Subject: Robot welding cells for our training centres

We are the national agency for vocational training, and we buy by open tender. Over the next years we want to equip our welding schools with 300 cells a year. Each has a robot arm for MIG/MAG welding, a positioner with a table that tilts and turns, and a means to clean the torch without anyone stepping in. The control cabinet and the welding source are a separate lot.

The arm must carry 6 kg, with its centre of gravity up to 100 mm out from the tool face, and reach 1,441 mm from its upright axis to the wrist centre. Its three main axes should do at least 180 degrees/s. The wire tip should return to a point within ±0.2 mm.

The table should be at least 550 mm across and 700 to 900 mm above the floor. It carries 200 kg with the centre of gravity 100 mm over its face, tilts at least 80 degrees either way, and turns a round seam in one pass with overlap at up to 60 degrees/s. Our clamps use M12 T-bolts for 14 mm slots.

We weld at 350 A and 60 % duty, in halls of up to 40 °C with spatter and grinding dust. Wire is 1.2 mm on S300 spools (EN ISO 544), gas about 18 l/min. Trainees weld inside fan wheels and frames, where loose cables catch.

Trainees also make mistakes. Running the arm into the work or to the end of its travel should cost a cheap part, not a gearbox. If the power fails, nothing may drop. EN ISO 10218-1 applies.

A cell at rest must fit 3 x 2.5 m of floor and weigh under 900 kg. We place it with a small truck whose forks are 100 x 40 mm.

Price decides between bids that comply. Our ceiling is 36,000 euros a cell, without cabinet and source.

## Design

**What the loads ask of each axis**

1. *Arm.* Stretched out, the estimated link masses and 6 kg give 45.8 kg m × 9.81 = 449 N m at the shoulder, and about 150 N m at the elbow. The wrist holds 6 × 9.81 × 0.22 m, plus 1.2 N m of its own: 14.1 N m.

2. *Table.* The tilt axis lies 608 above the floor and the table's face 800. The work asks 200 × 9.81 × 0.292 = 573 N m and the table, about 62 kg with its ring, another 108. With cradle and drive I estimate 732 N m at 90 degrees.

**Reaching a seam at table height**

3. *A pedestal under the arm.* With a straight-down flange, the wire tip is about 545 below the wrist centre, so for a seam on the table the wrist works near 1,345. The shoulder stands at 1,265. With the base on the floor it would stand at 440, leaving √(1,286² − 905²) + 155 = 1,070 of horizontal reach. The table's centre, 1,065 away, asks 1,141 with the neck bent back toward the base.

4. *Link lengths.* 155 + 580 + √(680² + 190²) = 1,441.

5. *Pedestal.* A 250 x 6 hollow section stands on a 20 mm deck. An estimated 4 kN m at its foot gives 4,000,000 / 465,000 = 9 MPa, so it is chosen for stiffness. Solid or filled bases would spend the 900 kg for nothing.

**Keeping the torch cable out of the work**

6. *Through the wrist.* A cable looped outside is cheaper, but catches inside a fan wheel. Ours runs on the roll axis and through a 50 mm bore in wrist and flange.

7. *Feeder behind the elbow, spool on the turret.* The torch cable is then only 0.91 m long. A floor stand would take space and lengthen the wire's way. The heavy weld cable stays outside, clipped along the upper arm.

8. *Hollow waist.* Both bundles rise through a tube of 60 with a 49 mm liner. A size 50 hollow reducer has a bore of only 50, so the waist takes size 100, with 64.

**Eight motors under one price ceiling**

9. *Repeated drives.* Shoulder and tilt share a 2 kW motor, waist and turn a 1.5 kW one, bend and twist a 100 W one. This keeps prices and spares down.

10. *Torque.* Motor torque × ratio × 0.8 against the axis rating:
   - waist 4.8 × 120.75: 464 for 450 N m
   - shoulder 6.4 × 129: 660 for 600
   - elbow 2.4 × 126: 242 for 225
   - bend 0.32 × 80: 20 for 18
   - tilt 6.4 × 171: 876 for 780
   - turn 4.8 × 117.6: 452 for 450

   Twist, 0.32 × 42, gives 11 for 6. Roll is rated 17 N m.

11. *Roll without play up to 13 N m.* A 39-tooth pinion drives a split 79-tooth gear round the cable. Four springs turn its halves apart with 4 × 65 N × 50.5 mm = 13 N m. Beyond that, as with the full 6 kg held out sideways, the springs give and the mesh's backlash returns. Its 0.12 at radius 59 can then shift a tip 545 off the roll axis by 1.1, so before release the gear needs stronger springs, for more than 14.1 N m.

12. *Twist without a precision reducer.* A hollow one round a 50 mm bore is dear and bulky. The price aim decides for belt, bevel pair and ring gear: 4 × 2 × 5.25 = 42:1. The last mesh has 0.06 of backlash at radius 33.6. With the tip 76 off the axis, that is ±0.07; the bevels add ±0.02.

**Mistakes that cost a cheap part**

13. *Waist stop.* A soft S355 blade, 30 x 18, carries two polyurethane buffers. Peak torque gives 1,150 / 0.148 = 7.8 kN. On a lever of 38.5 that is 300 N m, or 185 MPa, and nothing yields. In a full-speed crash the blade bends and limits the force. A hard stop would pass the blow to the reducer.

14. *Torch.* A spring-held neck holder tips by up to 7 degrees and opens the stop loop.

**Tilting 200 kg in a welded frame**

15. *Two uprights.* A one-sided arm frees the front, but puts the work's 200 × 9.81 × 0.336 = 660 N m of bending into one wall. The second upright shares the weight, and its hollow trunnion passes the cables.

16. *Seats that are never welded.* The frame's gap is 670, too long for our machines to bore in line after welding. Drive wall and cradle drive end are machined alone, shimmed and bolted in. A self-aligning bearing takes up the rest.

17. *Weld return.* A sprung copper-graphite shoe runs on a copper ring under the table, so current bypasses the bearings: 350 A on 18 cm².

**Making, at 300 a year**

- Eleven housings, arm links and covers are sand cast; dies for so many shapes would not repay. They get draft, stock on the seats and, where they are hollow, cores. Base and gear case are grey iron, the turret is ductile iron because its rib strikes the stop, the upper arm because A356 would be near its fatigue limit, and the other castings that the turret carries are A356 for low mass.
- Gears: tempered 42CrMo4, turned, ground on their seats, hobbed last and nitrided, so no quench distorts them.
- Shafts, flanges and trunnions: turned, mostly C45.
- Platform, pedestal, frame and cradle: laser-cut S235 and hollow section, welded. The positioner's covers are bent from 1.5 mm sheet.
- Bought: motors, seven reducers, bearings, belts, bevel gears, feeder, collision sensor, cleaner.

**Cables and hoses**

- The effective current is 350 × √0.6 = 271 A: 3.9 A/mm² in the 70 mm² supply, 5.6 in the torch cable's 48 mm². The torch cable's gas hose is silicone; the hose beside the supply cable is PA12.
- Harness and weld bundle lie once round on the base's floor, so a long length shares the waist's twist.

**Assembly and service**

1. Weld the structures, machine the pedestal's head and the cradle's top, paint.
2. On an open stand, fit the waist drive to the turret, the stop to the base, and join them.
3. Add shoulder drive, upper arm, then the elbow with its own drive.
4. Build the forearm's roll end on the bench, pull the wrist motors' cables through it and fit it; then roll drive, wrist, belts and covers.
5. Fit the torch and pull in the arm's harness; add feeder, weld bundle, torch cable and spool; close hood, box and floor; lift the arm onto its pedestal.
6. Bolt in the drive wall, fit the tilt drive, hang the cradle, add trunnion, idle bearing, table drive and table.

The torch cable is changed with feeder and torch in place.

**Check against the brief**

- Payload: met for holding, 14.1 N m against 17 (roll) and 18 (bend); full acceleration with 6 kg is to be tested.
- Reach 1,441: met.
- Speed: 230, 200 and 230 degrees/s on the main axes, if their motors run at 4,830 rpm; to be tested.
- ±0.2 mm: to be tested; twist alone uses ±0.09, and with the full 6 kg held out sideways roll can miss it until its springs are stronger.
- Table: met, 630 across at 800, ±90 degrees, ±360 degrees, 70 degrees/s, slots for M12 T-bolts.
- 200 kg: 732 of 780 N m by estimate; to be tested. Off-centre work soon uses up the rest.
- 350 A at 60 %, 40 °C, spatter and dust: to be tested; I estimate 110 °C inside the torch cable.
- Wire and gas: met for S300 and 1.2 wire; six 2.2 outlets pass 18 l/min at 13 m/s.
- Loose cables: met at the wrist. The wire conduit still makes a wide loop behind the arm, and cables loop past shoulder and elbow. That stays open: these loops need guides or covers that keep them from catching.
- Cheap crashes: missed on five of the arm's six axes; waist stop and torch are to be tested. Only the waist stop yields; shoulder, elbow and tilt stops are sized for peak torque, and the wrist axes rely on the controller's limits. Before release, shoulder and elbow need stop parts that give way before their reducers are harmed, and roll, bend and twist need cheap stops that do the same, twist's a trailing one, since its range is more than a full turn. Changing the waist stop means lifting off the turret and inspecting the reducer.
- Power failure: to be tested. Every axis motor has a brake, but bend and twist are held through their belts, whose load in an emergency stop has still to be worked out. EN ISO 10218-1: to be tested.
- Nozzle cleaning: met, by a station within reach: its reamer stands √(562² + 1,248²) = 1,369 from the waist's axis, and the cleaning pose puts the wrist centre at 1,216 of 1,441.
- Floor: met, about 2.6 x 1.9 m at rest.
- Mass: 777 kg by estimate; to be weighed.
- Forks: met, pockets 120 x 50 in the positioner, 110 clear under the platform's beams.
- 36,000 euros: not costed; a full costing must settle it before we bid. Shared drives, sand castings and the plain twist gearing serve it.

A weak spot that decides a material: the upper arm at the narrow ends of its windows. A crack there would drop the elbow and all it carries, and no brake would hold them. In A356 I estimate 55 MPa of amplitude against a limit of 60, with 420 N m at the shoulder. The arm is therefore cast in ductile iron of 400 MPa. It weighs 11.5 kg more, which raises the amplitude to about 55 × 449 / 420 = 59 MPa, but under its cast skin the iron bears about 0.45 × 400 × 0.6 = 108. The casting must still be proved in a fatigue test before release.

The model still lacks the yielding stops that shoulder, elbow, roll, bend and twist need. The load at which each gives way, between its drive's peak torque and what reducer and housing bear, has to be worked out, and so has the room for them in the wrist.

Weak spots still open: motor cables that must be of the highly flexible class, and whose life in the moving loops is to be tested; and poses, mostly with the shoulder far back, where only the controller keeps the feeder off the turret. There the feeder must be moved clear, or its bracket get a cheap part that gives way first.

design.py (build123d, millimetres) builds the pieces and their assembly, and ends with product, the parts list, where each made piece names the folder of its shop programs. Its other words: bodies: what moves as one, the first standing still; joins: how the copies of a body hold; joints: a tree, each at 0 in the pose drawn; couples: gears, screws, belts and cables; cables: drawn only; order: each copy with the way it comes from, and how far; show: about six seconds of the product at work; yearly: how many are made in a year; spec: the ratings, loads, sizes and flows of such a product; drives: what moves each axis; tools: tool points with their payload; harnesses: wires and cables with their ends, holds and runs, cut to length. Part 1 of 6:

FILE: design.py
"""Arc welding cell: six-axis hollow-wrist robot (6 kg, 1441 mm) on a pedestal, two-axis positioner, torch cleaner."""

import functools
import math
from bisect import bisect
from collections import defaultdict
from contextlib import contextmanager
from itertools import accumulate
from typing import NamedTuple

from build123d import *


# ---------------------------------------------------------------- sizes

# Fits, on the diameter
SLIP, GLUE, PRESS, BEARING_FIT = 0.04, 0.06, 0.04, 0.01
SEAT_PLAY = 0.03  # a G7 seat, in which a bearing's outer ring slides
SHIM = 0.2  # along the axis: what is left open, or shimmed, so that the screws clamp a bearing's ring
KEY_PLAY = 0.3  # over a key
LEAD = 0.5  # lead-in chamfer of seats and spigots
EDGE_BREAK, BRUSHED_BREAK = 0.4, 0.3  # on the cut edges that a hand meets: milled, or brushed by hand
SEAT_RELIEF = 0.3  # ahead of a spigot, so that only the flange round it bears
SEAL_LEAD = 1.25  # lead-in of a bore that an O ring enters, at 30 degrees
PITCH = {3: 0.5, 4: 0.7, 5: 0.8, 6: 1, 8: 1.25, 10: 1.5, 12: 1.75, 16: 2}
CLEAR = {3: 3.4, 4: 4.5, 5: 5.5, 6: 6.6, 8: 9, 10: 11, 12: 13.5, 16: 18}

# Platform and pedestal
PLATFORM, PLATFORM_TOP, PLATFORM_T = 1000, 180, 20
LEG, LEG_AT, PAD_T = 100, 425, 10
FOOT, FOOT_T, FOOT_BOLTS = 500, 15, 430
COLUMN, COLUMN_WALL = 250, 6
HEAD, HEAD_T, HEAD_BLANK_T = 350, 18, 20
BASE_FACE = 825

# Links of the arm, from the base face
SHOULDER_X, SHOULDER_Z = 155, 440
UPPER_ARM, ELBOW_RISE, FOREARM, WRIST = 580, 190, 680, 120

# Base and turret
BASE_D, BASE_H, BASE_FEET_T, BASE_BOLTS = 360, 165, 20, 300
BOX_BACK, BOX_HALF, BOX_H = -262, 112, 160
DECK_UNDER, DECK = 80, 103
TURRET_D, TURRET_UNDER, TURRET_TOP, PILLAR_BACK = 366, 168, 295, 48
BARREL_D, BARREL_END = 202, 22
OUTLET, SPOOL_PAD = (62, -172), 184
WELD_OUTLET, WELD_OUTLET_Y = (-135, 246), -150

# Stop of the waist
WAIST_STOP, WAIST_STOP_R, WAIST_STOP_SEAT, WAIST_STOP_PLAY = 171, 148, 96, 0.3
WAIST_STOP_W, STOP_FOOT_L, STOP_FOOT_T, STOP_BLADE_T, STOP_ROOT_R, STOP_HEADROOM = 30, 90, 16, 18, 7, 3
WAIST_BUFFER_H, WAIST_BUFFER_T = 20, 4

# Hollow cycloidal drives of waist and table, from the carrier's face toward the motor
HOLLOW_FLANGE, HOLLOW_SEAT, HOLLOW_GEAR, HOLLOW_ROOF, HOLLOW_MOTOR = 22, 47, 79, 99, 112
MODULE, PAIR_TEETH, GEAR_W = 1.5, 120, 12
HOLLOW_OFFSET = MODULE * PAIR_TEETH / 2

# Upper arm and elbow
HUB_FACE, HUB_SEAT, HUB_FLOOR = -107, -111, -130
TIE_BAR_Z, TIE_BAR_Y, TIE_BAR_SPAN, TIE_BAR_T = (138, 466), -197, 72, 6
ARM_CLIP_Z, ARM_CLIP_X, ARM_CLIP_Y = (215, 413), -16, -212
ELBOW_D, ELBOW_BACK, ELBOW_FRONT, SIDE_BOX_Y = 152, -45, 170, -138
SIDE_BOX, BOX_COVER_T = (-25, 127, 168, 272), 6
INLET, INLET_LEAN, INLET_BEND = (82, 228), 35, 36

# Roll drive
ROLL_PINION_TEETH, ROLL_GEAR_TEETH, ROLL_RATIO, ROLL_LEAN = 39, 79, 30, 40
ROLL_OFFSET = MODULE * (ROLL_PINION_TEETH + ROLL_GEAR_TEETH) / 2
ROLL_SEAT, ROLL_UNIT_L, ROLL_HOUSING_T, ROLL_FACE, ROLL_SPIGOT_L = 132, 38, 24, 35, 3
ROLL_SEAL_D, ROLL_SEAL_FROM, ROLL_SEAL_TO = 105, 140, 148
PIPE_D, WRIST_BORE, WIRE_WAY, WIRE_HOLE_D = 55, 50, 36, 10

# Forearm, from the wrist centre
FOREARM_ROOT = ELBOW_FRONT + ROLL_FACE - FOREARM
CHEEK_R, CHEEK_RIGHT, CHEEK_LEFT, CHEEK_FACE, COVER_DEPTH = 48, -46, 57, 70, 16
FORK_ROOT, HUB_D = -232, 140
WRIST_MOTOR_Z, WRIST_MOTOR_Y, PLATE_T = 58, 56, 4
BELT_PITCH, BELT_W, BELT_Y = 3, 6, 73  # HTD 3M
BELT_EASE, BELT_PULL = 6, 2  # travel of a motor: toward the wrist to lift its belt over the flanges, and back to tension it
BEND_TEETH, BEND_BELT, BEND_RATIO = (20, 20), 615, 80
TWIST_TEETH, TWIST_BELT = (16, 64), 825

# Wrist, depths from the wrist centre
EAR_RIGHT, EAR_LEFT, WRIST_FOOT, CAP_T = -42, 55, 97, 18
FINE_MODULE, BEVEL_TEETH, FINAL_TEETH = 0.8, (15, 30), (16, 84)
LAYSHAFT_Y = FINE_MODULE * sum(FINAL_TEETH) / 2

# Torch, depths from the tool flange
ADAPTER_END, SENSOR_END, SENSOR_RING, BOOT_TOP, BOOT_END = 18, 68, 90, 121, 214
NECK_D, NECK_START, NECK_STRAIGHT, NECK_R, NECK_ANGLE, NECK_TAIL = 18, 184, 82, 60, 28, 40
TORCH_D, TIP_REACH, STICK_OUT = 20, 92, 15

# Spool and feeder
SPOOL_AT, SPOOL_D, SPOOL_W, BRACKET_T = (-30, 565), 300, 100, 8
GUIDE_ARM, GUIDE_LEAN, GUIDE_AIM = 270, 30, 48  # the wire guide points at the tangent of a half-used coil
SHELF_Z, SHELF_T, SHELF_BACK = 95, 6, -262
FEEDER_X, FEEDER_PAD_T = -12, 5

# Positioner, from the floor under the table
POSITIONER_AT, POSITIONER_TURN = (1065, -15), 2
FRAME_HALF, FRAME_NEAR, FRAME_FAR, FRAME_FEET, FRAME_T = 200, -495, 465, 15, 6
FRAME_FLOOR, FRAME_KNEE, FRAME_WAIST, FRAME_SHOULDER, FRAME_TOP = 280, 340, 462, 575, 712
GAP_HALF, UPRIGHT_NEAR, WALL_T, ROOF_T, SHEET_T = 335, -430, 20, 4, 1.5
FORK_POCKETS, FORK_Z, MIDDLE_FOOT = (-335, 305), 72, (-60, 30)
MOTOR_COVER_END, MOTOR_COVER_HALF, MOTOR_COVER_FOOT, COVER_TOP = 620, 165, 420, 707
TILT_Z = 608
CRADLE_HALF, CRADLE_END, CRADLE_FOOT, CRADLE_TOP, CRADLE_TOP_T = 190, 304, 575, 718, 12
PAN_FLOOR, PAN_HALF, PAN_END = 462, 105, 170
TABLE_D, TABLE_TOP, TABLE_T, TABLE_PILOT, TABLE_TURN = 630, 800, 25, 3, 30
CONTACT_AT, TABLE_PIN_R = (-5, -228), 180

# Torch cleaner
CLEANER_AT, POST, POST_WALL, POST_FOOT, POST_FOOT_T, POST_TOP, POST_HEAD_T = (522, -1145), 60, 3, 220, 15, 602, 10


class Servo(NamedTuple):
    """An AC servo motor with brake and absolute encoder."""
    frame: float
    flange: float
    body: float
    length: float
    cap: float
    pilot: float
    circle: float
    screw: int
    shaft: float
    reach: float
    key: float
    power: tuple = (1, 0, 0)  # the way that its power socket faces
    power_at: float = 0.72  # and its place along the body


SERVO_2000 = Servo(130, 12, 166, 211, 84, 110, 145, 8, 22, 50, 8, power_at=0.82)
SERVO_1500 = Servo(100, 10, 150, 189, 76, 95, 115, 8, 19, 36, 6, (0, 1, 0))
SERVO_750 = Servo(80, 8, 118, 145, 66, 70, 90, 6, 19, 35, 6)
SERVO_200 = Servo(60, 7, 88, 110, 54, 50, 70, 4, 14, 25, 5, (0, 0, 1), 0.86)
SERVO_100 = Servo(40, 5, 76, 95, 38, 30, 46, 4, 8, 25, 0)


class Cycloid(NamedTuple):
    """A coaxial cycloidal reducer; lengths run from the face on which its case is seated."""
    case: float
    flange: float
    spigot: float
    spigot_l: float
    carrier: float
    out: float
    tail: float
    tail_l: float
    case_circle: float
    case_screw: int
    out_circle: float
    out_screw: int
    out_count: int
    motor_l: float
    gear: float
    servo: Servo
    ratio: int


LARGE = Cycloid(189, 22, 160, 26, 140, 35, 128, 39, 174, 8, 108, 10, 12, 60, 38, SERVO_2000, 129)
SMALL = Cycloid(133, 20, 113, 20, 94, 31, 86, 31, 123, 5, 66, 8, 9, 52, 32, SERVO_750, 126)
TILTING = LARGE._replace(ratio=171)


class Hollow(NamedTuple):
    """A hollow cycloidal reducer, with the tube through its bore and the spur pair that drives it."""
    case: float
    spigot: float
    spigot_l: float
    carrier: float
    length: float
    bore: float
    case_circle: float
    case_screw: int
    case_count: int
    out_circle: float
    out_screw: int
    ratio: float
    tube: float
    seal: float
    pinion_teeth: int

    @property
    def gear_teeth(self):
        return PAIR_TEETH - self.pinion_teeth


WAIST_UNIT = Hollow(250, 215, 19, 199, 72.6, 64, 233, 10, 14, 168, 12, 36.75, 60, 75, 28)  # RV-100C, whose bore takes the cables' tube
TURN_UNIT = Hollow(222, 193, 14, 176, 64, 50, 208, 8, 8, 140, 10, 32.54, 48, 62, 26)  # RV-50C; its tube only keeps the grease in


# ---------------------------------------------------------------- sketches and features
# A place across an axis is (y, z) for X, (x, z) for Y and (x, y) for Z.

CUT, KEEP = Mode.SUBTRACT, Mode.INTERSECT
CENTRE = [(0, 0)]


def spot(axis, at, level):
    return Vector({"X": (level, *at), "Y": (at[0], level, at[1]), "Z": (*at, level)}[axis])


def across(axis, level):
    return {"X": Plane.YZ.offset(level), "Y": Plane.XZ.offset(-level), "Z": Plane.XY.offset(level)}[axis]


def polar(radius, angle, at=(0, 0)):
    return at[0] + radius * math.cos(math.radians(angle)), at[1] + radius * math.sin(math.radians(angle))


def ring(count, d, start=0, at=(0, 0)):
    return [polar(d / 2, start + 360 * k / count, at) for k in range(count)]


def grid(us, vs):
    return [(u, v) for u in us for v in vs]


def both(half, middle=0):
    return middle - half, middle + half


def square(side):
    return grid(both(side / 2), both(side / 2))


def shifted(places, by):
    return [(u + by[0], v + by[1]) for u, v in places]


def chained(arcs):
    """The face inside a row of arcs (three points) and corners (one), joined by lines."""
    edges = []
    for here, after in zip(arcs, arcs[1:] + arcs[:1]):
        if len(here) == 3:
            edges.append(Edge.make_three_point_arc(*here))
        if (after[0] - here[-1]).length > 1e-6:
            edges.append(Edge.make_line(here[-1], after[0]))
    return Face(Wire(edges))


def outline(*corners):
    """A polygon through corners (u, v) or (u, v, radius)."""
    points, arcs = [Vector(*c[:2]) for c in corners], []
    for k, (corner, p) in enumerate(zip(corners, points)):
        if len(corner) == 2 or not corner[2]:
            arcs.append([p])
            continue
        a, b = (points[k - 1] - p).normalized(), (points[(k + 1) % len(points)] - p).normalized()
        half, r = math.acos(a.dot(b)) / 2, corner[2]
        arcs.append([p + a * r / math.tan(half), p + (a + b).normalized() * (r / math.sin(half) - r), p + b * r / math.tan(half)])
    return chained(arcs)


def symmetric(*corners):
    """An outline from its right half, bottom to top."""
    return outline(*corners, *((-c[0], *c[1:]) for c in corners[::-1]))


def rect(u0, u1, v0, v1, r=0, grow=0):
    u0, u1, v0, v1, r = u0 - grow, u1 + grow, v0 - grow, v1 + grow, r and r + grow
    return outline((u0, v0, r), (u1, v0, r), (u1, v1, r), (u0, v1, r))


def pad(width, height, r=0, at=(0, 0), grow=0):
    return rect(*both(width / 2, at[0]), *both(height / 2, at[1]), r, grow)


def disc(d, at=(0, 0)):
    return Face(Wire.make_circle(d / 2, Plane((*at, 0))))


def annulus(bore, d):
    return Face(Wire.make_circle(d / 2), [Wire.make_circle(bore / 2)])


def wrap(*circles, grow=0):
    """A band drawn anticlockwise round circles (u, v, radius); one of negative radius presses it in."""
    circles = [(Vector(u, v), r + grow) for u, v, r in circles]
    normals = [math.atan2((q - p).Y, (q - p).X) - math.acos((r - s) / (q - p).length) for (p, r), (q, s) in zip(circles, circles[1:] + circles[:1])]
    arcs = []
    for k, (p, r) in enumerate(circles):
        sweep = (normals[k] - normals[k - 1]) % math.copysign(math.tau, r)
        arcs.append([p + Vector(math.cos(t), math.sin(t)) * r for t in (normals[k - 1] + sweep * f for f in (0, 0.5, 1))])
    return chained(arcs)


def prism(axis, sketch, start, end, mode=Mode.ADD):
    extrude(across(axis, start) * sketch, amount=abs(end - start), dir=spot(axis, (0, 0), end - start).normalized(), mode=mode)


def rod(axis, d, start, end, at=(0, 0), mode=Mode.ADD):
    prism(axis, disc(d, at), start, end, mode)


def drafted(axis, *stations, mode=Mode.ADD, flowing=False):
    """A loft through (level, sketch) stations, straight-sided unless it flows."""
    add(Solid.make_loft([(across(axis, level) * sketch).outer_wire() for level, sketch in stations], ruled=not flowing), mode=mode)


def spun(axis, points, at=(0, 0), mode=Mode.ADD):
    """A solid of revolution through (diameter, level) points."""
    plane = Plane(spot(axis, at, 0), x_dir=spot(axis, (1, 0), 0), z_dir=spot(axis, (0, 0), 1))
    corners = [(0, points[0][1]), *points, (0, points[-1][1])]
    revolve(Face(Wire.make_polygon([plane.from_local_coords((d / 2, 0, z)) for d, z in corners])), Axis(plane.origin, plane.z_dir), mode=mode)


def stepped(start, *steps):
    """(diameter, z) points of a row of cylinders, each (diameter, where it ends)."""
    ends = [start, *(z for _, z in steps)]
    return [p for (d, z), before in zip(steps, ends) for p in ((d, before), (d, z))]


def profile(outside, inside=None, edge=LEAD):
    """The half section (radius, z) of a turned piece, its square outer edges chamfered."""
    inside = inside or [(0, outside[0][1]), (0, outside[-1][1])]
    points, out = [Vector(d / 2, z) for d, z in outside + inside[::-1]], []
    for before, p, after in zip(points[-1:] + points, points, points[1:] + points[:1]):
        a, b = p - before, after - p
        size = min(edge, 0.4 * a.length, 0.4 * b.length)
        sharp = p.X > 0 and a.normalized().cross(b.normalized()).Z > 0.999
        if sharp and 0 < size < 0.03:  # a step between two fits runs out as a taper
            out.append(p + b.normalized() * edge if a.length < b.length else p - a.normalized() * edge)
        else:
            out += [p - a.normalized() * size, p + b.normalized() * size] if sharp and size else [p]
    return [(p.X, p.Y) for p in out]


def sleeve(bore, d, start, end, edge=LEAD):
    return profile(stepped(start, (d, end)), stepped(start, (bore, end)), edge)


def turned(half_section, mode=Mode.ADD):
    revolve(Plane.XZ * outline(*half_section), Axis.Z, mode=mode)


class Cut(NamedTuple):
    """A machined feature. The tool enters at start and stops at end, along the axis."""
    kind: str
    axis: str
    at: object
    d: float
    start: float
    end: float
    through: bool = False
    lead: tuple = (LEAD, 45)  # of a seat: its width, and its angle to the axis

    @property
    def way(self):
        return math.copysign(1, self.end - self.start)


def faced(axis, sketch, start, end):
    return Cut("face", axis, sketch, 0, start, end)


def milled(axis, sketch, start, end, cutter=20):
    return Cut("pocket", axis, sketch, cutter, start, end)


def around(axis, sketch, start, end):
    return Cut("contour", axis, sketch, 0, start, end)


def broken(sketch, level):
    """The edge break along a plate's outline, on the face at this level; the underside lies at 0."""
    return Cut("edge", "Z", sketch, EDGE_BREAK, level, level - EDGE_BREAK if level else EDGE_BREAK)


def sunk(axis, at, d, start, end, through=False):
    return Cut("recess", axis, at, d, start, end, through)


def back_faced(axis, at, d, start, end):
    return Cut("back", axis, at, d, start, end, True)


def bored(axis, at, d, start, end, through=False, lead=LEAD):
    """An H7 seat with a lead-in."""
    return Cut("seat", axis, at, d, start, end, through, (lead, 45))


def sealed(axis, at, d, start, end, through=False):
    """An H7 seat with the long lead-in that an O ring needs."""
    return Cut("seat", axis, at, d, start, end, through, (SEAL_LEAD, 30))


def drilled(axis, at, d, start, end, through=True):
    return Cut("drill", axis, at, d, start, end, through)


def reamed(axis, at, d, start, end, through=False):
    return Cut("ream", axis, at, d, start, end, through)


def zero_hole(axis, at, start):
    """Each arm joint has one on either side; pins put in the two line up when the axis stands at zero"""
    return reamed(axis, [at], 4, start, start - math.copysign(5, start))


def tapped(axis, at, d, start, end, through=False):
    """A metric thread; a blind one is drilled three pitches deeper."""
    return Cut("tap", axis, at, d, start, end, through)


def tap_drill(d):
    return round(d - PITCH[d] + 0.01, 1)


def hole_section(cut):
    """(radius, depth) points of a round feature, from its mouth to the axis."""
    r, depth, point = cut.d / 2, abs(cut.end - cut.start), math.tan(math.radians(20))
    if cut.kind == "seat":
        width, angle = cut.lead
        return [(r + width, 0), (r, width / math.tan(math.radians(angle))), (r, depth), (0, depth)]
    if cut.through or cut.kind == "recess":
        return [(r, 0), (r, depth), (0, depth)]
    if cut.kind == "tap":
        core, floor = tap_drill(cut.d) / 2, depth + 3 * PITCH[cut.d]
        return [(r, 0), (r, depth), (core, depth), (core, floor), (0, floor + core * point)]
    return [(r, 0), (r, depth), (0, depth + r * point)]


def swept_by(cut):
    """The solids that a round feature removes."""
    tool = Solid.revolve(Plane.XZ * outline((0, 0), *hole_section(cut)), 360, Axis.Z)
    return [Plane(spot(cut.axis, at, cut.start), z_dir=spot(cut.axis, (0, 0), cut.way)) * tool for at in cut.at]


def machine(cuts):
    """Cuts the features into the part that is being built: faces, then seats, then holes."""
    for cut in cuts:
        if cut.kind in ("face", "pocket"):
            prism(cut.axis, cut.at, cut.start, cut.end, CUT)
        elif cut.kind == "contour":
            prism(cut.axis, Face(Wire.make_circle(400), [cut.at.outer_wire()]), cut.start, cut.end, CUT)
    for kinds in (("recess", "seat", "back"), ("drill", "ream", "tap")):
        if tools := [tool for cut in cuts if cut.kind in kinds for tool in swept_by(cut)]:
            add(tools, mode=CUT)


def break_edges(part, cuts):
    """Chamfers the edges of the part that is being built where they follow the cuts' outlines."""
    rims = [wire for cut in cuts for wire in (across(cut.axis, cut.start) * cut.at).wires()]
    chamfer([edge for edge in part.edges() if any(rim.distance_to(edge @ 0.5) < 0.01 for rim in rims)], EDGE_BREAK)


def brushed(blank, thickness):
    """A laser-cut blank, flat or bent, with the edges of its outline broken on both faces, but for those of its bend reliefs."""
    with BuildPart() as p:
        add(blank)
        seams = p.edges().filter_by(lambda edge: abs(edge.length - thickness) < 0.001)
        walls = [face for face in p.faces() if any(edge in seams for edge in face.edges())]
        chamfer([edge for face in walls for edge in face.edges() if edge.length > 4 and edge not in seams and not edge.is_closed], BRUSHED_BREAK)
    return p.part


def plate(sketch, thickness, holes=(), windows=()):
    """A flat blank on z = 0, with holes (places, diameter) and windows."""
    with BuildSketch() as flat:
        add(sketch)
        for places, d in holes:
            with Locations(*places):
                Circle(d / 2, mode=CUT)
        for window in windows:
            add(window, mode=CUT)
    extrude(flat.sketch, amount=thickness, dir=(0, 0, 1))


def box_tube(width, height, wall, length):
    plate(pad(width, height, 2 * wall), length, windows=[pad(width, height, 2 * wall, grow=-wall)])


def bend_radius(thickness):
    return thickness if thickness < 6 else 1.5 * thickness


def fold(base, a, b, angle, thickness, sketch):
    """Bends a flange up from the edge a-b of the sheet that lies on the plane base, left of that edge.
    The sketch has x along the edge from its middle, and y from the bend's end."""
    a, b = base.from_local_coords(a), base.from_local_coords(b)
    outer = bend_radius(thickness) + thickness
    up, hinge = base.z_dir * thickness, Axis(a + base.z_dir * outer, a - b)
    revolve(Face(Wire.make_polygon([a, b, b + up, a + up])), hinge, angle)
    normal = base.z_dir.rotate(Axis((0, 0, 0), a - b), angle)
    plane = Plane((a + b) / 2 + (base.z_dir - normal) * outer, x_dir=a - b, z_dir=normal)
    extrude(plane * sketch, amount=thickness, dir=normal)
    return plane


def setback(angle, thickness):
    """From a bend's outer corner to where its radius starts."""
    return (bend_radius(thickness) + thickness) * math.tan(math.radians(angle / 2))


def flank(module, teeth, backlash):
    """(radius, half angle of the tooth) from root to tip of a 20 degree involute."""
    pitch, pressure = module * teeth / 2, math.radians(20)
    base, root = pitch * math.cos(pressure), pitch - 1.25 * module

    def half(r):
        roll = math.acos(min(base / r, 1))
        return (math.pi * module / 2 - backlash) / (2 * pitch) + math.tan(pressure) - pressure - math.tan(roll) + roll

    return [(r, math.degrees(half(r))) for r in (root, max(base, root), pitch, pitch + module)]


# Spur gears are cut from steel that is bought quenched and tempered, 30 HRC, and are hobbed last, on their ground seats: no quench follows.
# A heat treater then nitrides them at 520 C, 0.2 deep, which keeps their shape; their steps leave that out
BACKLASH, BEVEL_BACKLASH = {MODULE: 0.06, FINE_MODULE: 0.03}, 0.02  # of each wheel


def meshed(angle, teeth, pinion):
    """The turn of a pinion that stands at an angle from its wheel."""
    return angle + 180 + (angle * teeth / 360 - 0.5) * 360 / pinion


def cut_teeth(module, teeth, start, end):
    """Spur teeth, one of them centred on +x."""
    side, arcs = flank(module, teeth, BACKLASH[module]), []
    for k in range(teeth):
        rising, falling = ([Vector(*polar(r, 360 * k / teeth + s * a)) for r, a in side] for s in (-1, 1))
        arcs += [rising[:1], rising[1:], falling[:0:-1], falling[:1]]
    prism("Z", Face(Wire.make_circle(module * (teeth / 2 + 2)), [chained(arcs).outer_wire()]), start, end, CUT)


# ---------------------------------------------------------------- sculpted bodies

def section(x, y0, y1, z0, z1, n, slope):
    """The outline across X at x. n: 2 an ellipse, 6 nearly square. Both halves lean in from the parting z = 0 by slope."""
    y, half, edges = (y0 + y1) / 2, (y1 - y0) / 2, []
    for high in (z1, z0):
        lean = min(slope * abs(high), 0.6 * half)
        turns = [k * math.pi / 400 for k in range(401)]
        rise = [abs(math.sin(t)) ** (2 / n) if 0 < k < 400 else 0 for k, t in enumerate(turns)]
        fine = [complex(y + (half - lean * r) * math.copysign(abs(math.cos(t)) ** (2 / n), math.cos(t)), high * r) for t, r in zip(turns, rise)]
        run = [0, *accumulate(abs(b - a) for a, b in zip(fine, fine[1:]))]
        spots = [(bisect(run, s := run[-1] * k / 12) - 1, s) for k in range(1, 12)]
        points = [fine[0], *(fine[i] + (fine[i + 1] - fine[i]) * (s - run[i]) / (run[i + 1] - run[i]) for i, s in spots), fine[-1]]
        ways = [Vector(0, -lean, way * high).normalized() * (run[-1] / 12) for way in (1, -1)]
        edges.append(Edge.make_spline([Vector(x, p.real, p.imag) for p in points], ways, parameters=list(range(13)), scale=False))
    return Wire(edges)


def rounded(row, depth, how):
    """Rows that close an end over depth: a "barrel" about y, or "flat" with an edge of that radius."""
    x, y0, y1, z0, z1, n = row
    out = []
    for f in (0.12, 0.2, 0.3, 0.4, 0.5, 0.6, 0.7, 0.8, 0.87, 0.93, 0.97, 0.99, 1):
        full, edge = (1, abs(depth) * (1 - f)) if how == "flat" else (f, 0)
        out.append((x + depth * (1 - math.sqrt(1 - f * f)), y0 + edge, y1 - edge, z0 * full + edge, z1 * full - edge, n))
    return out


def even(rows):
    """Rows at even steps, on curves that pass through the given ones and never overshoot them."""
    steps = [math.hypot(b[0] - a[0], max(abs(v - u) for u, v in zip(a[1:5], b[1:5]))) for a, b in zip(rows, rows[1:])]
    rates = [[(v - u) / h for u, v in zip(a, b)] for a, b, h in zip(rows, rows[1:], steps)]
    slopes = [rates[0], *([2 * p * q / (p + q) if p * q > 0 else 0 for p, q in zip(a, b)] for a, b in zip(rates, rates[1:])), rates[-1]]
    out, count = [], min(max(round(sum(steps) / 15), 20), 40)
    for i in range(count):
        s, k = i * sum(steps) / (count - 1), 0
        while k < len(steps) - 1 and s > steps[k]:
            s, k = s - steps[k], k + 1
        t, h = s / steps[k], steps[k]
        out.append([(1 + 2 * t) * (1 - t) ** 2 * a + t * (1 - t) ** 2 * h * p + t * t * (3 - 2 * t) * b + t * t * (t - 1) * h * q
                    for a, b, p, q in zip(rows[k], rows[k + 1], slopes[k], slopes[k + 1])])
    return out


def body(rows, at, wall=0, start=None, end=None, draft=1.5):
    """A smooth solid along the X of the plane at, through rows (x, y0, y1, z0, z1, n); with wall, the room inside it.
    start, end: (depth, "barrel" or "flat") closes that end."""
    def neighbours(rows):
        return [(rows[max(k - 1, 0)], rows[min(k + 1, len(rows) - 1)]) for k in range(len(rows))]

    rows = [(r[0], *(r[i] + wall * math.hypot(1, (b[i] - a[i]) / (b[0] - a[0])) * (1 if i % 2 else -1) for i in range(1, 5)), r[5])
            for r, (a, b) in zip(rows, neighbours(rows))]
    for way, how in ((1, start), (-1, end)):
        if how:
            first, *rest = rows[::way]
            rows = (rounded((first[0] + way * wall, *first[1:]), way * (how[0] - wall), how[1]) + rest)[::way]
    rows = even(rows)
    steep = [min(math.hypot(1, max(abs(b[1] - a[1]), abs(b[2] - a[2])) / (b[0] - a[0])), 4) for a, b in neighbours(rows)]
    return Solid.make_loft([at * section(*r, math.tan(math.radians(draft)) * s) for r, s in zip(rows, steep)])


UP_PARTED_Y = Plane((0, 0, 0), x_dir=(0, 0, 1), z_dir=(0, 1, 0))  # rows: z, x from, x to, y from, y to
UP_PARTED_X = Plane((0, 0, 0), x_dir=(0, 0, 1), z_dir=(-1, 0, 0))  # rows: z, y from, y to, half widths in x
ALONG_PARTED_Y = Plane((0, 0, 0), x_dir=(1, 0, 0), z_dir=(0, -1, 0))  # rows: x, z from, z to, half widths in y


# ---------------------------------------------------------------- hole patterns that pieces share

CENTRE_GEAR_HOLES = ring(6, 86)
HOLLOW_MOTOR_AT = (-HOLLOW_OFFSET, 0)
HOLLOW_GREASE = [(12, -60), (-22, -60)]
DRAIN_R, DRAIN_ANGLE, DRAIN_RING_D, HOLLOW_PIN_ANGLE = 74, 100, 18, 260  # old grease leaves through the carrier's face
HOLLOW_DRAIN, HOLLOW_PIN = polar(DRAIN_R, DRAIN_ANGLE), polar(DRAIN_R, HOLLOW_PIN_ANGLE)
BASE_PINS, FOREARM_PIN, BEND_PIN = [(130, 130), (-130, -130)], (0, -42), (0, 17.5)
WIRE_ANGLES = both(12, 90)  # the ways of the wrist's motor wires and encoder cables past the roll bearing
WIRE_HOLES = [polar(WIRE_WAY, a) for a in WIRE_ANGLES]
SHOULDER_AT = (SHOULDER_X, SHOULDER_Z)
ROLL_AT = (0, ELBOW_RISE)
ROLL_PINION_ANGLE = 270 - ROLL_LEAN
ROLL_PINION = polar(ROLL_OFFSET, ROLL_PINION_ANGLE)
ROLL_MOTOR_AT = polar(ROLL_OFFSET, ROLL_PINION_ANGLE, ROLL_AT)
ROLL_HOUSING_HOLES = [polar(75, ROLL_PINION_ANGLE + 45 * k) for k in range(1, 8)]
ROLL_LONG_HOLES = [polar(36, 90 + s * a) for a in (40, 80, 160) for s in (-1, 1)]
ROLL_SHORT_HOLES = [polar(36, a) for a in both(120, 90)]
ROLL_FRONT_HOLES = [polar(62, 270 + a) for a in (-45, -15, 15, 45)]
CONNECTOR_PLATE_HOLES = grid((-100, 0, 100), (12, BOX_H - 12))
HOOD_HOLES = grid((-100, -10), both(114))
SPOOL_PAD_HOLES = grid(both(25, SPOOL_AT[0]), (220, 262))
SIDE_BOX_HOLES = [(-15, 178), (117, 178), (117, 262), (24, 263)]
FEEDER_BRACKET_HOLES = [polar(59, a, ROLL_AT) for a in (-45, 45, 135)]
COVER_HOLES = [(41.5, 0), (-58, 50), (-58, -27.5), (-215, 76.5), (-215, -0.5), (-424, 68), (-402, -27.5)]
MOTOR_PLATE_ENDS, MOTOR_PLATE_HOLES = (-415, -226), grid((-403, -234), both(10, WRIST_MOTOR_Z))
BEND_CASE_HOLES, BEND_OUT_HOLES, TRUNNION_HOLES = ring(8, 62, 22.5), ring(6, 24), ring(4, 48, 45)
WRIST_CAP_HOLES = square(62)
GEAR_LID_Z = -84
GEAR_LID_HOLES = grid(both(18), [GEAR_LID_Z])
BUFFER_Z, BUFFER_Y, BUFFER_X, BUFFER_T, BUFFER_HOLES = 125, -152, 79, 10, grid([0], both(13))
# Shoulder and elbow meet their stops 3 degrees beyond their ranges.
SHOULDER_STOP, STOP_POST_AT, STOP_POST_H, STOP_POST_SEAT = 158, (26, BUFFER_Y), 48, 24
STOP_PIN_D, STOP_SLEEVE_D, STOP_SLEEVE_L = 16, 30, 24
STOP_PIN_SEAT = STOP_PIN_D - PRESS / 2  # only its press fit holds a stop pin
ELBOW_STOP, STOP_ARC_R, STOP_ARC_HALF, STOP_ARC_FACE = polar(84, 46.5), 89, 40, -86
CABLE_BRACKET_HOLES = grid(both(8), [66])
O_RING, O_GROOVE, CARRIER_RING_D = 2, 1.5, 48  # cord, depth of its groove, and the ring that seals a carrier's face
BASE_POST, BASE_CLAMP_HOLES = (-88, 86), ring(6, 280, 30)
WAIST_STOP_AT, WAIST_STOP_HOLES = (-WAIST_STOP_R, 0), grid([0], both((STOP_FOOT_L - WAIST_STOP_W) / 2))


def motor_holes(servo, at=(0, 0)):
    return ring(4, servo.circle, 45, at)


def case_holes(unit, at=(0, 0)):
    return ring(16, unit.case_circle, 0, at)


def carrier_holes(unit, at=(0, 0)):
    return ring(unit.out_count, unit.out_circle, 0, at)


def carrier_pin(unit, way=1, at=(0, 0)):
    """The dowel between two of the carrier's screws; way is -1 for the link that faces it."""
    return polar(unit.out_circle / 2, way * 180 / unit.out_count, at)


def cycloid_seat(unit, at):
    """What a housing offers a coaxial reducer from the right and its motor from the left."""
    seat, motor = HUB_SEAT + unit.out, HUB_SEAT + unit.out + unit.motor_l
    step, floor = seat + unit.spigot_l + 2, seat + unit.tail_l + 3
    return [faced("Y", disc(unit.case + 28, at), seat - 14, seat),
            sealed("Y", [at], unit.spigot, seat, step),
            sunk("Y", [at], unit.tail + 6, step, floor),
            bored("Y", [at], unit.servo.pilot, floor, motor, through=True),
            tapped("Y", case_holes(unit, at), unit.case_screw, seat, seat + 2 * unit.case_screw + 2),
            sunk("Y", [at], unit.servo.circle + 26, motor + 4, motor),
            tapped("Y", motor_holes(unit.servo, at), unit.servo.screw, motor, motor - 2 * unit.servo.screw + 1)]


def cycloid_pocket(unit, at):
    """The reducer's pocket as cast, with stock on its seats."""
    seat = HUB_SEAT + unit.out
    step, floor = seat + unit.spigot_l - 1, seat + unit.tail_l
    spun("Y", [(unit.spigot - 4, seat - 40), (unit.spigot - 8, step), (unit.tail, step), (unit.tail - 1, floor),
               (unit.servo.pilot - 6, floor), (unit.servo.pilot - 8, 0)], at, CUT)


def hollow_case_holes(unit):
    return ring(unit.case_count, unit.case_circle, 180 / unit.case_count)


def hollow_carrier_holes(unit):
    return ring(9, unit.out_circle)


def hollow_seat(unit, zero):
    """What a housing offers a hollow reducer from below and its motor from above; zero is the carrier's face."""
    seat, roof, top = zero + HOLLOW_SEAT, zero + HOLLOW_ROOF, zero + HOLLOW_MOTOR
    step = seat + unit.spigot_l + 2
    outer, inner = (sorted(motor_holes(SERVO_1500, HOLLOW_MOTOR_AT))[k:k + 2] for k in (0, 2))
    return [faced("Z", disc(unit.case + 28), seat - 4, seat),
            sealed("Z", CENTRE, unit.spigot, seat, step),
            sunk("Z", CENTRE, 156, step, roof),
            tapped("Z", hollow_case_holes(unit), unit.case_screw, seat, seat + 18),
            milled("Z", rect(-146, 28, -76, 76, 30), top + 4, top),
            bored("Z", CENTRE, unit.seal, roof, roof + 9),
            sunk("Z", CENTRE, unit.tube + 6, roof + 9, top + 4, through=True),
            bored("Z", [HOLLOW_MOTOR_AT], SERVO_1500.pilot, top, top - 4),
            sunk("Z", [HOLLOW_MOTOR_AT], 48, top - 4, top - 40),
            tapped("Z", inner, 8, top, roof, through=True),
            tapped("Z", outer, 8, top, top - 14)]


def hollow_gear_room(unit, zero):
    """The gear room as cast: (diameter, z) from its mouth to its roof."""
    seat, roof = zero + HOLLOW_SEAT, zero + HOLLOW_ROOF
    step = seat + unit.spigot_l - 1
    return [(unit.spigot - 6, seat - 3), (unit.spigot - 7, step), (150, step), (148, roof - 3)]


def stop_foot(grow=0):
    """The foot of the waist's stop, and its pocket in the base's deck."""
    return wrap(*((*at, WAIST_STOP_W / 2) for at in WAIST_STOP_HOLES), grow=grow)


# ---------------------------------------------------------------- base

FLOOR_D, FLOOR_T, FLOOR_SEAT, FLOOR_HOLES = 350, 1.5, 5, ring(4, 366, 54)  # the floor and its screws lie above the mounting face
GUSSET_SPLAY, GUSSET_ROWS = 20, [(BASE_FEET_T, -14, 7), (42, -30, 6.5), (75, -42, 5.7), (135, -53, 4.2)]  # level, end beside the bolt, half thickness
DATUM_PADS, DATUM_PAD_W, DATUM_PAD_H = (-90, 0, 90), 36, 30
RATING_AT, RATING_SIZE, RATING_Y, RATING_T = (-218, 114), (62, 50), 2 - BOX_HALF, 1.5
RATING_HOLES = grid(both(RATING_SIZE[0] / 2 - 6), both(RATING_SIZE[1] / 2 - 6))
LINTEL = DECK_UNDER - 6  # of the way from the connector box; the deck is as thick as this under the waist's stop


@functools.cache
def base_skin():
    with BuildPart() as p:
        spun("Z", [(BASE_D, -3), (BASE_D - 7, BASE_H - 3), (BASE_D - 12, BASE_H)])
        drafted("Z", *((z, rect(BOX_BACK - 6, -100, -BOX_HALF - 3, BOX_HALF + 3, 12, g)) for z, g in ((-3, 0), (BOX_H - 3, -3.5), (BOX_H, -6))))
        for angle in range(45, 360, 90):
            foot = polar(BASE_BOLTS / math.sqrt(2), angle)
            drafted("Z", *((z, wrap((*foot, 25), (*polar(122, angle), 50), grow=g)) for z, g in ((-3, 0), (BASE_FEET_T + 2, -1))))
            for side in (-1, 1):  # a gusset on each side of the bolt
                gusset = [(z, Pos(*foot) * Rot(Z=angle - side * GUSSET_SPLAY) * rect(-70, reach, *both(half, side * 26), 3.5))
                          for z, reach, half in ((-3, -12, 7.5), *GUSSET_ROWS)]
                drafted("Z", *gusset[:2])
                drafted("Z", *gusset[1:], flowing=True)
        for angle in DATUM_PADS:
            drafted("Z", *((z, Rot(Z=angle) * rect(165, BASE_D / 2 + 5, *both(DATUM_PAD_W / 2), 4, g)) for z, g in ((-3, 0), (DATUM_PAD_H - 2, -1), (DATUM_PAD_H, -3))))
        spun("Z", [(BASE_D - 20, BASE_H), (BASE_D - 23, DECK + 4), (BASE_D - 33, DECK - 1)], mode=CUT)
        spun("Z", [(WAIST_UNIT.carrier + 50, DECK - 2), (WAIST_UNIT.carrier + 30, DECK + 2), (WAIST_UNIT.carrier + 24, DECK + 6)])
    return p.part


@functools.cache
def base_room():
    """Under the deck and in the connector box"""
    with BuildPart() as p:
        prism("X", rect(-BOX_HALF + 7, BOX_HALF - 7, 8, BOX_H - 8, 10), BOX_BACK + 16, -188)
        prism("X", rect(-90, 90, 22, BOX_H - 22, 10), BOX_BACK - 10, BOX_BACK + 17)
        prism("X", rect(-80, 80, 12, LINTEL, 10), -190, -130)
        spun("Z", [(BASE_D - 16, -3), (BASE_D - 20, DECK_UNDER - 3), (BASE_D - 32, DECK_UNDER + 3)])
        spun("Z", [(WAIST_UNIT.out_circle + 44, DECK_UNDER - 3), (WAIST_UNIT.out_circle + 56, DECK_UNDER + 3)], mode=CUT)
        drafted("Z", *((z, rect(-BASE_D / 2, WAIST_STOP_W / 2 + g - WAIST_STOP_R, *both(STOP_FOOT_L / 2 + g), 10))
                       for z, g in ((LINTEL, 5), (DECK_UNDER + 4, 22))), mode=CUT)
        spun("Z", [(26, DECK_UNDER - 12), (30, DECK_UNDER + 3)], BASE_POST, CUT)
    return p.part


BASE_DRAIN, BASE_DRAIN_Y = (HOLLOW_DRAIN[0], DECK - 10.5), 177.5
BASE_CUTS = [
    faced("Z", rect(-300, 210, -210, 210), -4, 0),
    sunk("Z", CENTRE, FLOOR_D + 1, 0, FLOOR_SEAT),
    sunk("Z", FLOOR_HOLES, 21, 0, FLOOR_SEAT),
    tapped("Z", FLOOR_HOLES, 5, FLOOR_SEAT, FLOOR_SEAT + 10),
    sunk("Z", CENTRE, WAIST_UNIT.out_circle + 24, DECK_UNDER - 4, DECK_UNDER),
    sunk("Z", [BASE_POST], 32, DECK_UNDER - 13, DECK_UNDER - 10),
    tapped("Z", [BASE_POST], 5, DECK_UNDER - 10, DECK_UNDER + 2),
    sunk("Z", CENTRE, WAIST_UNIT.carrier + 34, DECK + 7, DECK + 4),
    bored("Z", CENTRE, WAIST_UNIT.carrier, DECK + 4, DECK),
    bored("Z", CENTRE, 56, DECK, DECK_UNDER, through=True),
    drilled("Z", hollow_carrier_holes(WAIST_UNIT), CLEAR[WAIST_UNIT.out_screw], DECK, DECK_UNDER),
    milled("Z", Pos(*WAIST_STOP_AT) * stop_foot(WAIST_STOP_PLAY / 2), DECK + 4, WAIST_STOP_SEAT),
    tapped("Z", shifted(WAIST_STOP_HOLES, WAIST_STOP_AT), 10, WAIST_STOP_SEAT, LINTEL, through=True),
    sunk("Z", square(BASE_BOLTS), 34, BASE_FEET_T + 3, BASE_FEET_T),
    drilled("Z", square(BASE_BOLTS), CLEAR[16], 0, BASE_FEET_T),
    *(faced("Z", rect(BOX_BACK - 22, BOX_BACK, -140, 140), start, end) for start, end in ((0, BOX_H / 2 + 1), (BOX_H, BOX_H / 2 - 1))),
    faced("Z", rect(BOX_BACK - 20, -176, RATING_Y - 24, RATING_Y, 10.5), BOX_H, RATING_AT[1] - RATING_SIZE[1] / 2 - 1),
    tapped("Y", shifted(RATING_HOLES, RATING_AT), 3, RATING_Y, RATING_Y + 7, through=True),
    drilled("Z", BASE_CLAMP_HOLES, 8, DECK - 1, DECK_UNDER + 3),
    reamed("Z", BASE_PINS, 10, 0, 11),
    reamed("Z", [HOLLOW_PIN], 6, DECK, DECK - 9),
    sunk("Z", [HOLLOW_DRAIN], DRAIN_RING_D, DECK, DECK - O_GROOVE),
    sunk("Z", [HOLLOW_DRAIN], 12, DECK - O_GROOVE, DECK - 15),
    drilled("Y", [BASE_DRAIN], tap_drill(12), BASE_DRAIN_Y, HOLLOW_DRAIN[1] + 3.5, through=False),
    tapped("Y", [BASE_DRAIN], 12, BASE_DRAIN_Y + 1, BASE_DRAIN_Y - 16),
    zero_hole("X", (0, BASE_H - 10), BASE_D / 2 - 3),
    tapped("X", CONNECTOR_PLATE_HOLES, 5, BOX_BACK, BOX_BACK + 11)]


def make_base():
    with BuildPart() as p:
        add(base_skin())
        add(base_room(), mode=CUT)
        machine(BASE_CUTS)
        sole, back = p.faces().group_by(Axis.Z)[0].sort_by(SortBy.AREA)[-1], p.faces().filter_by(Plane.YZ).sort_by(Axis.X)[0]
        rims = sole.outer_wire().edges() + back.outer_wire().edges()
        chamfer([edge for edge in rims if rims.count(edge) == 1], BRUSHED_BREAK)  # where the milled faces meet the cast skin
    return p.part


def make_base_floor():
    """Shuts the base; the waist's cable coils glide on it."""
    with BuildPart() as p:
        ears = [wrap((x, y, 6.5), (0.9 * x, 0.9 * y, 6.5)) for x, y in FLOOR_HOLES]
        plate(disc(FLOOR_D) + ears, FLOOR_T, [(FLOOR_HOLES, CLEAR[5])])
    return p.part


def make_rating_plate():
    with BuildPart() as p:
        plate(pad(*RATING_SIZE, 3), RATING_T, [(RATING_HOLES, CLEAR[3])])
    return p.part


# ---------------------------------------------------------------- turret and hood

TURRET_ROWS = [(180, -177, 177, -177, 177, 2), (240, -187, 182, -166, 169, 2.25), (299, -186, 196, -142, 146, 2.6),
               (335, -150, 213, -88, 108, 2.9), (380, -60, 236, -72, 62, 3.4), (440, 20, 250, -68, 18, 4)]
BREAST_ROWS = [(182, 174, -52, 52), (240, 185, -56, 62), (299, 199, -56, 56), (335, 215, -48, 40), (380, 231, -44, 28)]  # level, front, right, left
TURRET_WALL, LEDGE_T, LEDGE_ROUND, MOTOR_PAD_HALF = 7, 9, 0.5, 73
TURRET_CLIP = (18, 256)
TURRET_CLIP_Y, HOOD_FRONT = -200, 38

def outlet_lobe(grow=0):
    """The duct on the turret's right that leads the harness up to the upper arm."""
    return [(z, wrap((x, y, r), (60, -70, 50), (-70, -105, 45), grow=grow))
            for z, x, y, r in ((188 - grow, 50, -142, 26), (236, *OUTLET, 31), (TURRET_TOP + 3 + 2 * grow, *OUTLET, 31))]


def breast():
    """The broad rib that runs down the turret's front from the barrel to the rim."""
    return [(z, outline((130, right - 4), (front - 2, right, 10), (front, 0, 200), (front - 2, left, 10), (130, left + 4))) for z, front, right, left in BREAST_ROWS]


def anvil(grow=0):
    """The lug on the turret's right that the upper arm's front pad strikes."""
    face = polar(BUFFER_X + BUFFER_T - grow, -SHOULDER_STOP, SHOULDER_AT)
    top, foot = (polar(BUFFER_Z + reach, 90 - SHOULDER_STOP, face) for reach in (-1 - grow, 28 + grow))
    return outline((70 - grow, top[1]), (70 - grow, 215 - 2 * grow), (*foot, 6), (*top, 3))


def stop_lug(grow=0):
    """The rib under the turret, from the reducer's seat outward, whose flanks land flat on the waist's buffers"""
    gap, face = math.radians(180 - WAIST_STOP), STOP_BLADE_T / 2 + WAIST_BUFFER_T
    root, tip = ((x, (x * math.sin(gap) - face + grow) / math.cos(gap)) for x in (WAIST_UNIT.case / 2 - 3, WAIST_STOP_R + WAIST_STOP_W / 2 + 2 + grow))
    return outline((root[0], -root[1]), (tip[0], -tip[1], 2 + grow), (*tip, 2 + grow), root)


@functools.cache
def turret_skin():
    with BuildPart() as p:
        add(body(TURRET_ROWS, UP_PARTED_Y))
        prism("Y", rect(-260, PILLAR_BACK, TURRET_TOP + 3, 600), -250, 250, CUT)
        spun("Z", [(TURRET_D, TURRET_UNDER), (TURRET_D, TURRET_UNDER + 16), (TURRET_D - 24, TURRET_UNDER + 25)])
        spun("Y", [(BARREL_D - 3, HUB_SEAT + LARGE.out - 3), (BARREL_D + 1, 0), (BARREL_D - 1, BARREL_END - 6), (BARREL_D - 4, BARREL_END - 2),
                   (BARREL_D - 12, BARREL_END)], SHOULDER_AT)
        drafted("Z", *breast(), flowing=True)
        drafted("Z", *outlet_lobe())
        drafted("Y", (BUFFER_Y - 14, anvil()), (-100, anvil(1.2)))
        drafted("Y", *((y, rect(170, TURRET_D / 2 + 3, TURRET_UNDER + 1, TURRET_UNDER + 22, 2, g)) for y, g in ((-9, -0.3), (0, 0), (9, -0.3))))  # zero pad
        drafted("Y", *((y, pad(76, 68, 10, (SPOOL_AT[0], 241), g)) for y, g in ((140, 3), (SPOOL_PAD + 3, 0))))
        spun("Y", [(48, WELD_OUTLET_Y - 3), (54, -90)], WELD_OUTLET)
        spun("Y", [(24, TURRET_CLIP_Y - 3), (28, -170)], TURRET_CLIP)
        spun("Z", [(WAIST_UNIT.case + 4, DECK + HOLLOW_SEAT - 3), (WAIST_UNIT.case + 8, TURRET_UNDER + 1)])
        drafted("Z", (DECK + HOLLOW_SEAT - 3, stop_lug()), (TURRET_UNDER - STOP_HEADROOM, stop_lug()), (TURRET_UNDER + 1, stop_lug(STOP_HEADROOM + 1)))
        cycloid_pocket(LARGE, SHOULDER_AT)
    return p.part


@functools.cache
def turret_room():
    top = DECK + HOLLOW_MOTOR + 3
    with BuildPart() as p:
        add(body(TURRET_ROWS, UP_PARTED_Y, TURRET_WALL))
        prism("Y", rect(-260, PILLAR_BACK + TURRET_WALL, TURRET_TOP - LEDGE_T, 600, 6), -250, 250, CUT)
        drafted("Z", *outlet_lobe(-TURRET_WALL))
        rod("Y", BARREL_D - 6, -150, BARREL_END - 9, SHOULDER_AT, CUT)
        prism("Y", (disc(BARREL_D - 6, SHOULDER_AT) - rect(0, 300, 300, SHOULDER_Z - 50)).face(), BARREL_END - 10, 150, CUT)
        prism("Z", rect(-150, HOOD_FRONT - 2, -86, 86, 34), TURRET_TOP - 20, TURRET_TOP + 3)
        spun("Z", [(WAIST_UNIT.case + 4, 170), (WAIST_UNIT.case, 182), (176, 184), (170, top - 6)], mode=CUT)  # gear room's dome
        prism("Z", rect(-143, 25, *both(MOTOR_PAD_HALF), 28), top - 18, top, CUT)  # the motor's pad stands on a web, the pinion's boss and two posts
        prism("Z", rect(-56, -30, *both(MOTOR_PAD_HALF)), 170, top, CUT)
        rod("Z", 66, 170, top, HOLLOW_MOTOR_AT, CUT)
        for at in sorted(motor_holes(SERVO_1500, HOLLOW_MOTOR_AT))[:2]:
            rod("Z", 20, 170, top, at, CUT)
        rod("Z", 82, 170, top, mode=CUT)
        prism("Y", pad(70, 62, 10, (SPOOL_AT[0], 241)), SPOOL_PAD - 28, 200, CUT)
        rod("Y", 20, TURRET_CLIP_Y, TURRET_CLIP_Y + 22, TURRET_CLIP, CUT)
        prism("Z", wrap((*STOP_POST_AT, 12), (TURRET_CLIP[0], TURRET_CLIP_Y, 10)), TURRET_TOP - 28, TURRET_TOP, CUT)
    return p.part


def shoulder_pocket():
    """Round the shoulder motor, with a window below for its leads."""
    motor = HUB_SEAT + LARGE.out + LARGE.motor_l
    with BuildPart() as p:
        spun("Y", [(174, motor + 3), (176, motor + 31)], SHOULDER_AT)
        drafted("Y", *((y, wrap((*SHOULDER_AT, 89), (SHOULDER_X - 19, 309, 33), grow=g)) for y, g in ((motor + 30, 0), (170, -3))))
    return p.part


SHOULDER_GREASE_Y = HUB_SEAT + LARGE.out + 35
TURRET_CUTS = [
    *(faced("Z", area, TURRET_TOP + 8, TURRET_TOP) for area in (rect(-230, HOOD_FRONT + 1, -240, 190), rect(0, 125, -240, -139, 10))),
    faced("Z", rect(110, 180, -30, 30), DECK + HOLLOW_SEAT - 4, DECK + HOLLOW_SEAT),
    *hollow_seat(WAIST_UNIT, DECK),
    tapped("Z", HOOD_HOLES, 5, TURRET_TOP, TURRET_TOP - LEDGE_T, through=True),
    tapped("Z", CABLE_BRACKET_HOLES, 4, DECK + HOLLOW_MOTOR, DECK + HOLLOW_MOTOR - 8),
    tapped("Z", HOLLOW_GREASE, 8, DECK + HOLLOW_MOTOR, DECK + HOLLOW_ROOF, through=True),
    sunk("Z", [OUTLET], 32, TURRET_TOP, TURRET_TOP - 12, through=True),
    tapped("Z", [STOP_POST_AT], 10, TURRET_TOP, TURRET_TOP - 19),
    zero_hole("X", (0, TURRET_UNDER + 10), TURRET_D / 2 + 3),
    zero_hole("X", (-68, SHOULDER_Z), SHOULDER_X + BARREL_D / 2 - 1),
    *cycloid_seat(LARGE, SHOULDER_AT),
    sunk("Y", [WELD_OUTLET], 56, WELD_OUTLET_Y - 4, WELD_OUTLET_Y),
    sunk("Y", [WELD_OUTLET], 32, WELD_OUTLET_Y, -92, through=True),
    sunk("Y", [TURRET_CLIP], 30, TURRET_CLIP_Y - 4, TURRET_CLIP_Y),
    tapped("Y", [TURRET_CLIP], 5, TURRET_CLIP_Y, TURRET_CLIP_Y + 11),
    faced("Y", pad(130, 130, 0, (SPOOL_AT[0], 241)), SPOOL_PAD + 4, SPOOL_PAD),
    tapped("Y", SPOOL_PAD_HOLES, 8, SPOOL_PAD, SPOOL_PAD - 17),
    tapped("Z", [(SHOULDER_X, SHOULDER_GREASE_Y)], 8, SHOULDER_Z + BARREL_D / 2, SHOULDER_Z + 66, through=True),
    tapped("X", [(SHOULDER_GREASE_Y, SHOULDER_Z)], 8, SHOULDER_X + BARREL_D / 2, SHOULDER_X + 66, through=True)]


def make_turret():
    with BuildPart() as p:
        add(turret_skin())
        add(turret_room(), mode=CUT)
        add(shoulder_pocket(), mode=CUT)
        machine(TURRET_CUTS)
        ledge = p.faces().filter_by(Plane.XY).filter_by_position(Axis.Z, *both(0.01, TURRET_TOP))[0]
        fillet(ledge.outer_wire().edges().filter_by(Axis.X, reverse=True).filter_by(Axis.Y, reverse=True), LEDGE_ROUND)
    return p.part


HOOD_ROWS = [(-2, -172, HOOD_FRONT, -106, 106, 4), (45, -163, 36, -102, 102, 4), (90, -149, 34, -97, 97, 4), (129, -140, 32, -94, 94, 4)]
HOOD_WALL, HOOD_EAR = 4, 8


@functools.cache
def hood_skin():
    with BuildPart() as p:
        add(body(HOOD_ROWS, UP_PARTED_Y, end=(24, "flat"), draft=0))
        for x, y in HOOD_HOLES:
            drafted("Z", *((z, wrap((x, y, 9), (x, 0.8 * y, 12), grow=g)) for z, g in ((-2, 0), (HOOD_EAR + 2, -0.5))))
    return p.part


def hood_room():
    return body([(-4, *HOOD_ROWS[0][1:]), *HOOD_ROWS[1:]], UP_PARTED_Y, HOOD_WALL, end=(24, "flat"), draft=0)


HOOD_CUTS = [faced("Z", rect(-205, 80, -155, 155), -3, 0), drilled("Z", HOOD_HOLES, CLEAR[5], 0, HOOD_EAR + 2),
             sunk("Z", HOOD_HOLES, 12, HOOD_EAR + 2, HOOD_EAR)]


def make_hood():
    with BuildPart() as p:
        add(hood_skin())
        add(hood_room(), mode=CUT)
        machine(HOOD_CUTS)
    return p.part


# ---------------------------------------------------------------- upper arm, from the shoulder axis

UPPER_ARM_ROWS = [(z, outer, inner, -half, half, n) for z, outer, inner, half, n in (
    (-100, -164, -110, 100, 4.5), (5, -170, -110, 100, 4.5), (70, -183, -112, 88, 4.5), (130, -200, -128, 71, 4.5),
    (190, -209, -146, 61, 4.5), (260, -211, -150, 57, 4.5), (370, -211, -150, 55, 4.5), (430, -207, -147, 56, 4.5),
    (480, -196, -130, 62, 4.5), (530, -179, -113, 72, 4.5), (575, -167, -110, 76, 4.5), (656, -160, -110, 76, 4.5))]
UPPER_ARM_ENDS = dict(start=(100, "barrel"), end=(76, "barrel"))
UPPER_ARM_WALL = 9
HUBS = [(LARGE, (0, 0)), (SMALL, (0, UPPER_ARM))]
ARM_WINDOWS = [((0, 0, 69), (0, 150, 24)), ((0, UPPER_ARM, 53), (0, 454, 27))]
TIE_BAR_HOLES = grid(both(TIE_BAR_SPAN / 2), TIE_BAR_Z)
TIE_RIB_Y, TIE_RIB_SLOPE, TIE_RIB_FROM, TIE_RIB_KNEE, TIE_RIB_TO = -174, 0.4, -70, 10, 120  # from a tie bar toward the shank
HARNESS_WAY_D, HARNESS_WAY_Y = 60, -166  # between the ribs
ARM_CLAMP_X, ARM_CLAMP_SEATS = both(12), {118: -126.5, 484: -131.5}  # height of each pair of clamping holes: y of its spot faces
ARM_CLAMP_HOLES = grid(ARM_CLAMP_X, ARM_CLAMP_SEATS)
ARM_CLAMP_CUTS = [cut for z, seat in ARM_CLAMP_SEATS.items() for cut in (
    sunk("Y", grid(ARM_CLAMP_X, [z]), 11, seat + 6, seat), drilled("Y", grid(ARM_CLAMP_X, [z]), 7, seat, seat - 12))]
ARM_EARTH_AT, ARM_EARTH_Y = (0, 90), -142  # a bright seat for the link's earth lead
CLIP_REACH = 19
ARM_CLIP_HOLES = grid([ARM_CLIP_X + CLIP_REACH], ARM_CLIP_Z)


def stop_arc():
    """The sector under the elbow's hub whose ends the elbow's stop pin strikes."""
    return chained([[Vector(0, UPPER_ARM)], [Vector(*polar(STOP_ARC_R, 270 + s * STOP_ARC_HALF, (0, UPPER_ARM))) for s in (-1, 0, 1)]])


def rib_crests(run):
    """(y, z) of the ribs' crests, this far from each tie bar toward the shank."""
    return [(TIE_RIB_Y - TIE_RIB_SLOPE * max(run - TIE_RIB_KNEE, 0), z + way * run) for z, way in zip(TIE_BAR_Z, (1, -1))]


def tie_ribs():
    """Inside each window's narrow end: they carry the arm's load past the tie bar's seat and screws"""
    with BuildPart() as p:
        for start, knee, end in zip(*map(rib_crests, (TIE_RIB_FROM, TIE_RIB_KNEE, TIE_RIB_TO))):
            side = outline((end[0], start[1]), start, (*knee, 60), end)
            drafted("X", *((x, Pos(X=rise) * side) for x, rise in ((-100, 2), (0, -1), (100, 2))))
        rod("Z", HARNESS_WAY_D, 0, UPPER_ARM, (0, HARNESS_WAY_Y), CUT)
    return p.part


@functools.cache
def upper_arm_skin():
    with BuildPart() as p:
        add(body(UPPER_ARM_ROWS, UP_PARTED_X, **UPPER_ARM_ENDS))
        for unit, at in HUBS:
            rod("Y", unit.case + 2, HUB_FACE + 5, -136, at)
        for at in ARM_CLIP_HOLES:
            spun("Y", [(22, ARM_CLIP_Y - 2), (30, -200)], (0, at[1]))
        drafted("X", *((x, pad(24, 48, 10, (BUFFER_Y, BUFFER_Z), g)) for x, g in ((-BUFFER_X, 0), (0, 3), (BUFFER_X, 0))))
        prism("Y", stop_arc(), STOP_ARC_FACE + 3, -134)
    return p.part


@functools.cache
def upper_arm_room():
    with BuildPart() as p:
        add(body(UPPER_ARM_ROWS, UP_PARTED_X, UPPER_ARM_WALL, **UPPER_ARM_ENDS))
        for unit, at in HUBS:
            rod("Y", unit.carrier + 14, HUB_FACE, HUB_FLOOR - 2, at, CUT)
        add(tie_ribs(), mode=CUT)
        for window in ARM_WINDOWS:
            prism("Y", wrap(*window), -150, -215)
            rod("Y", 2 * window[0][2], -140, -150, window[0][:2])
        spun("Y", [(24, -120), (17, ARM_EARTH_Y - 2)], ARM_EARTH_AT, CUT)
    return p.part
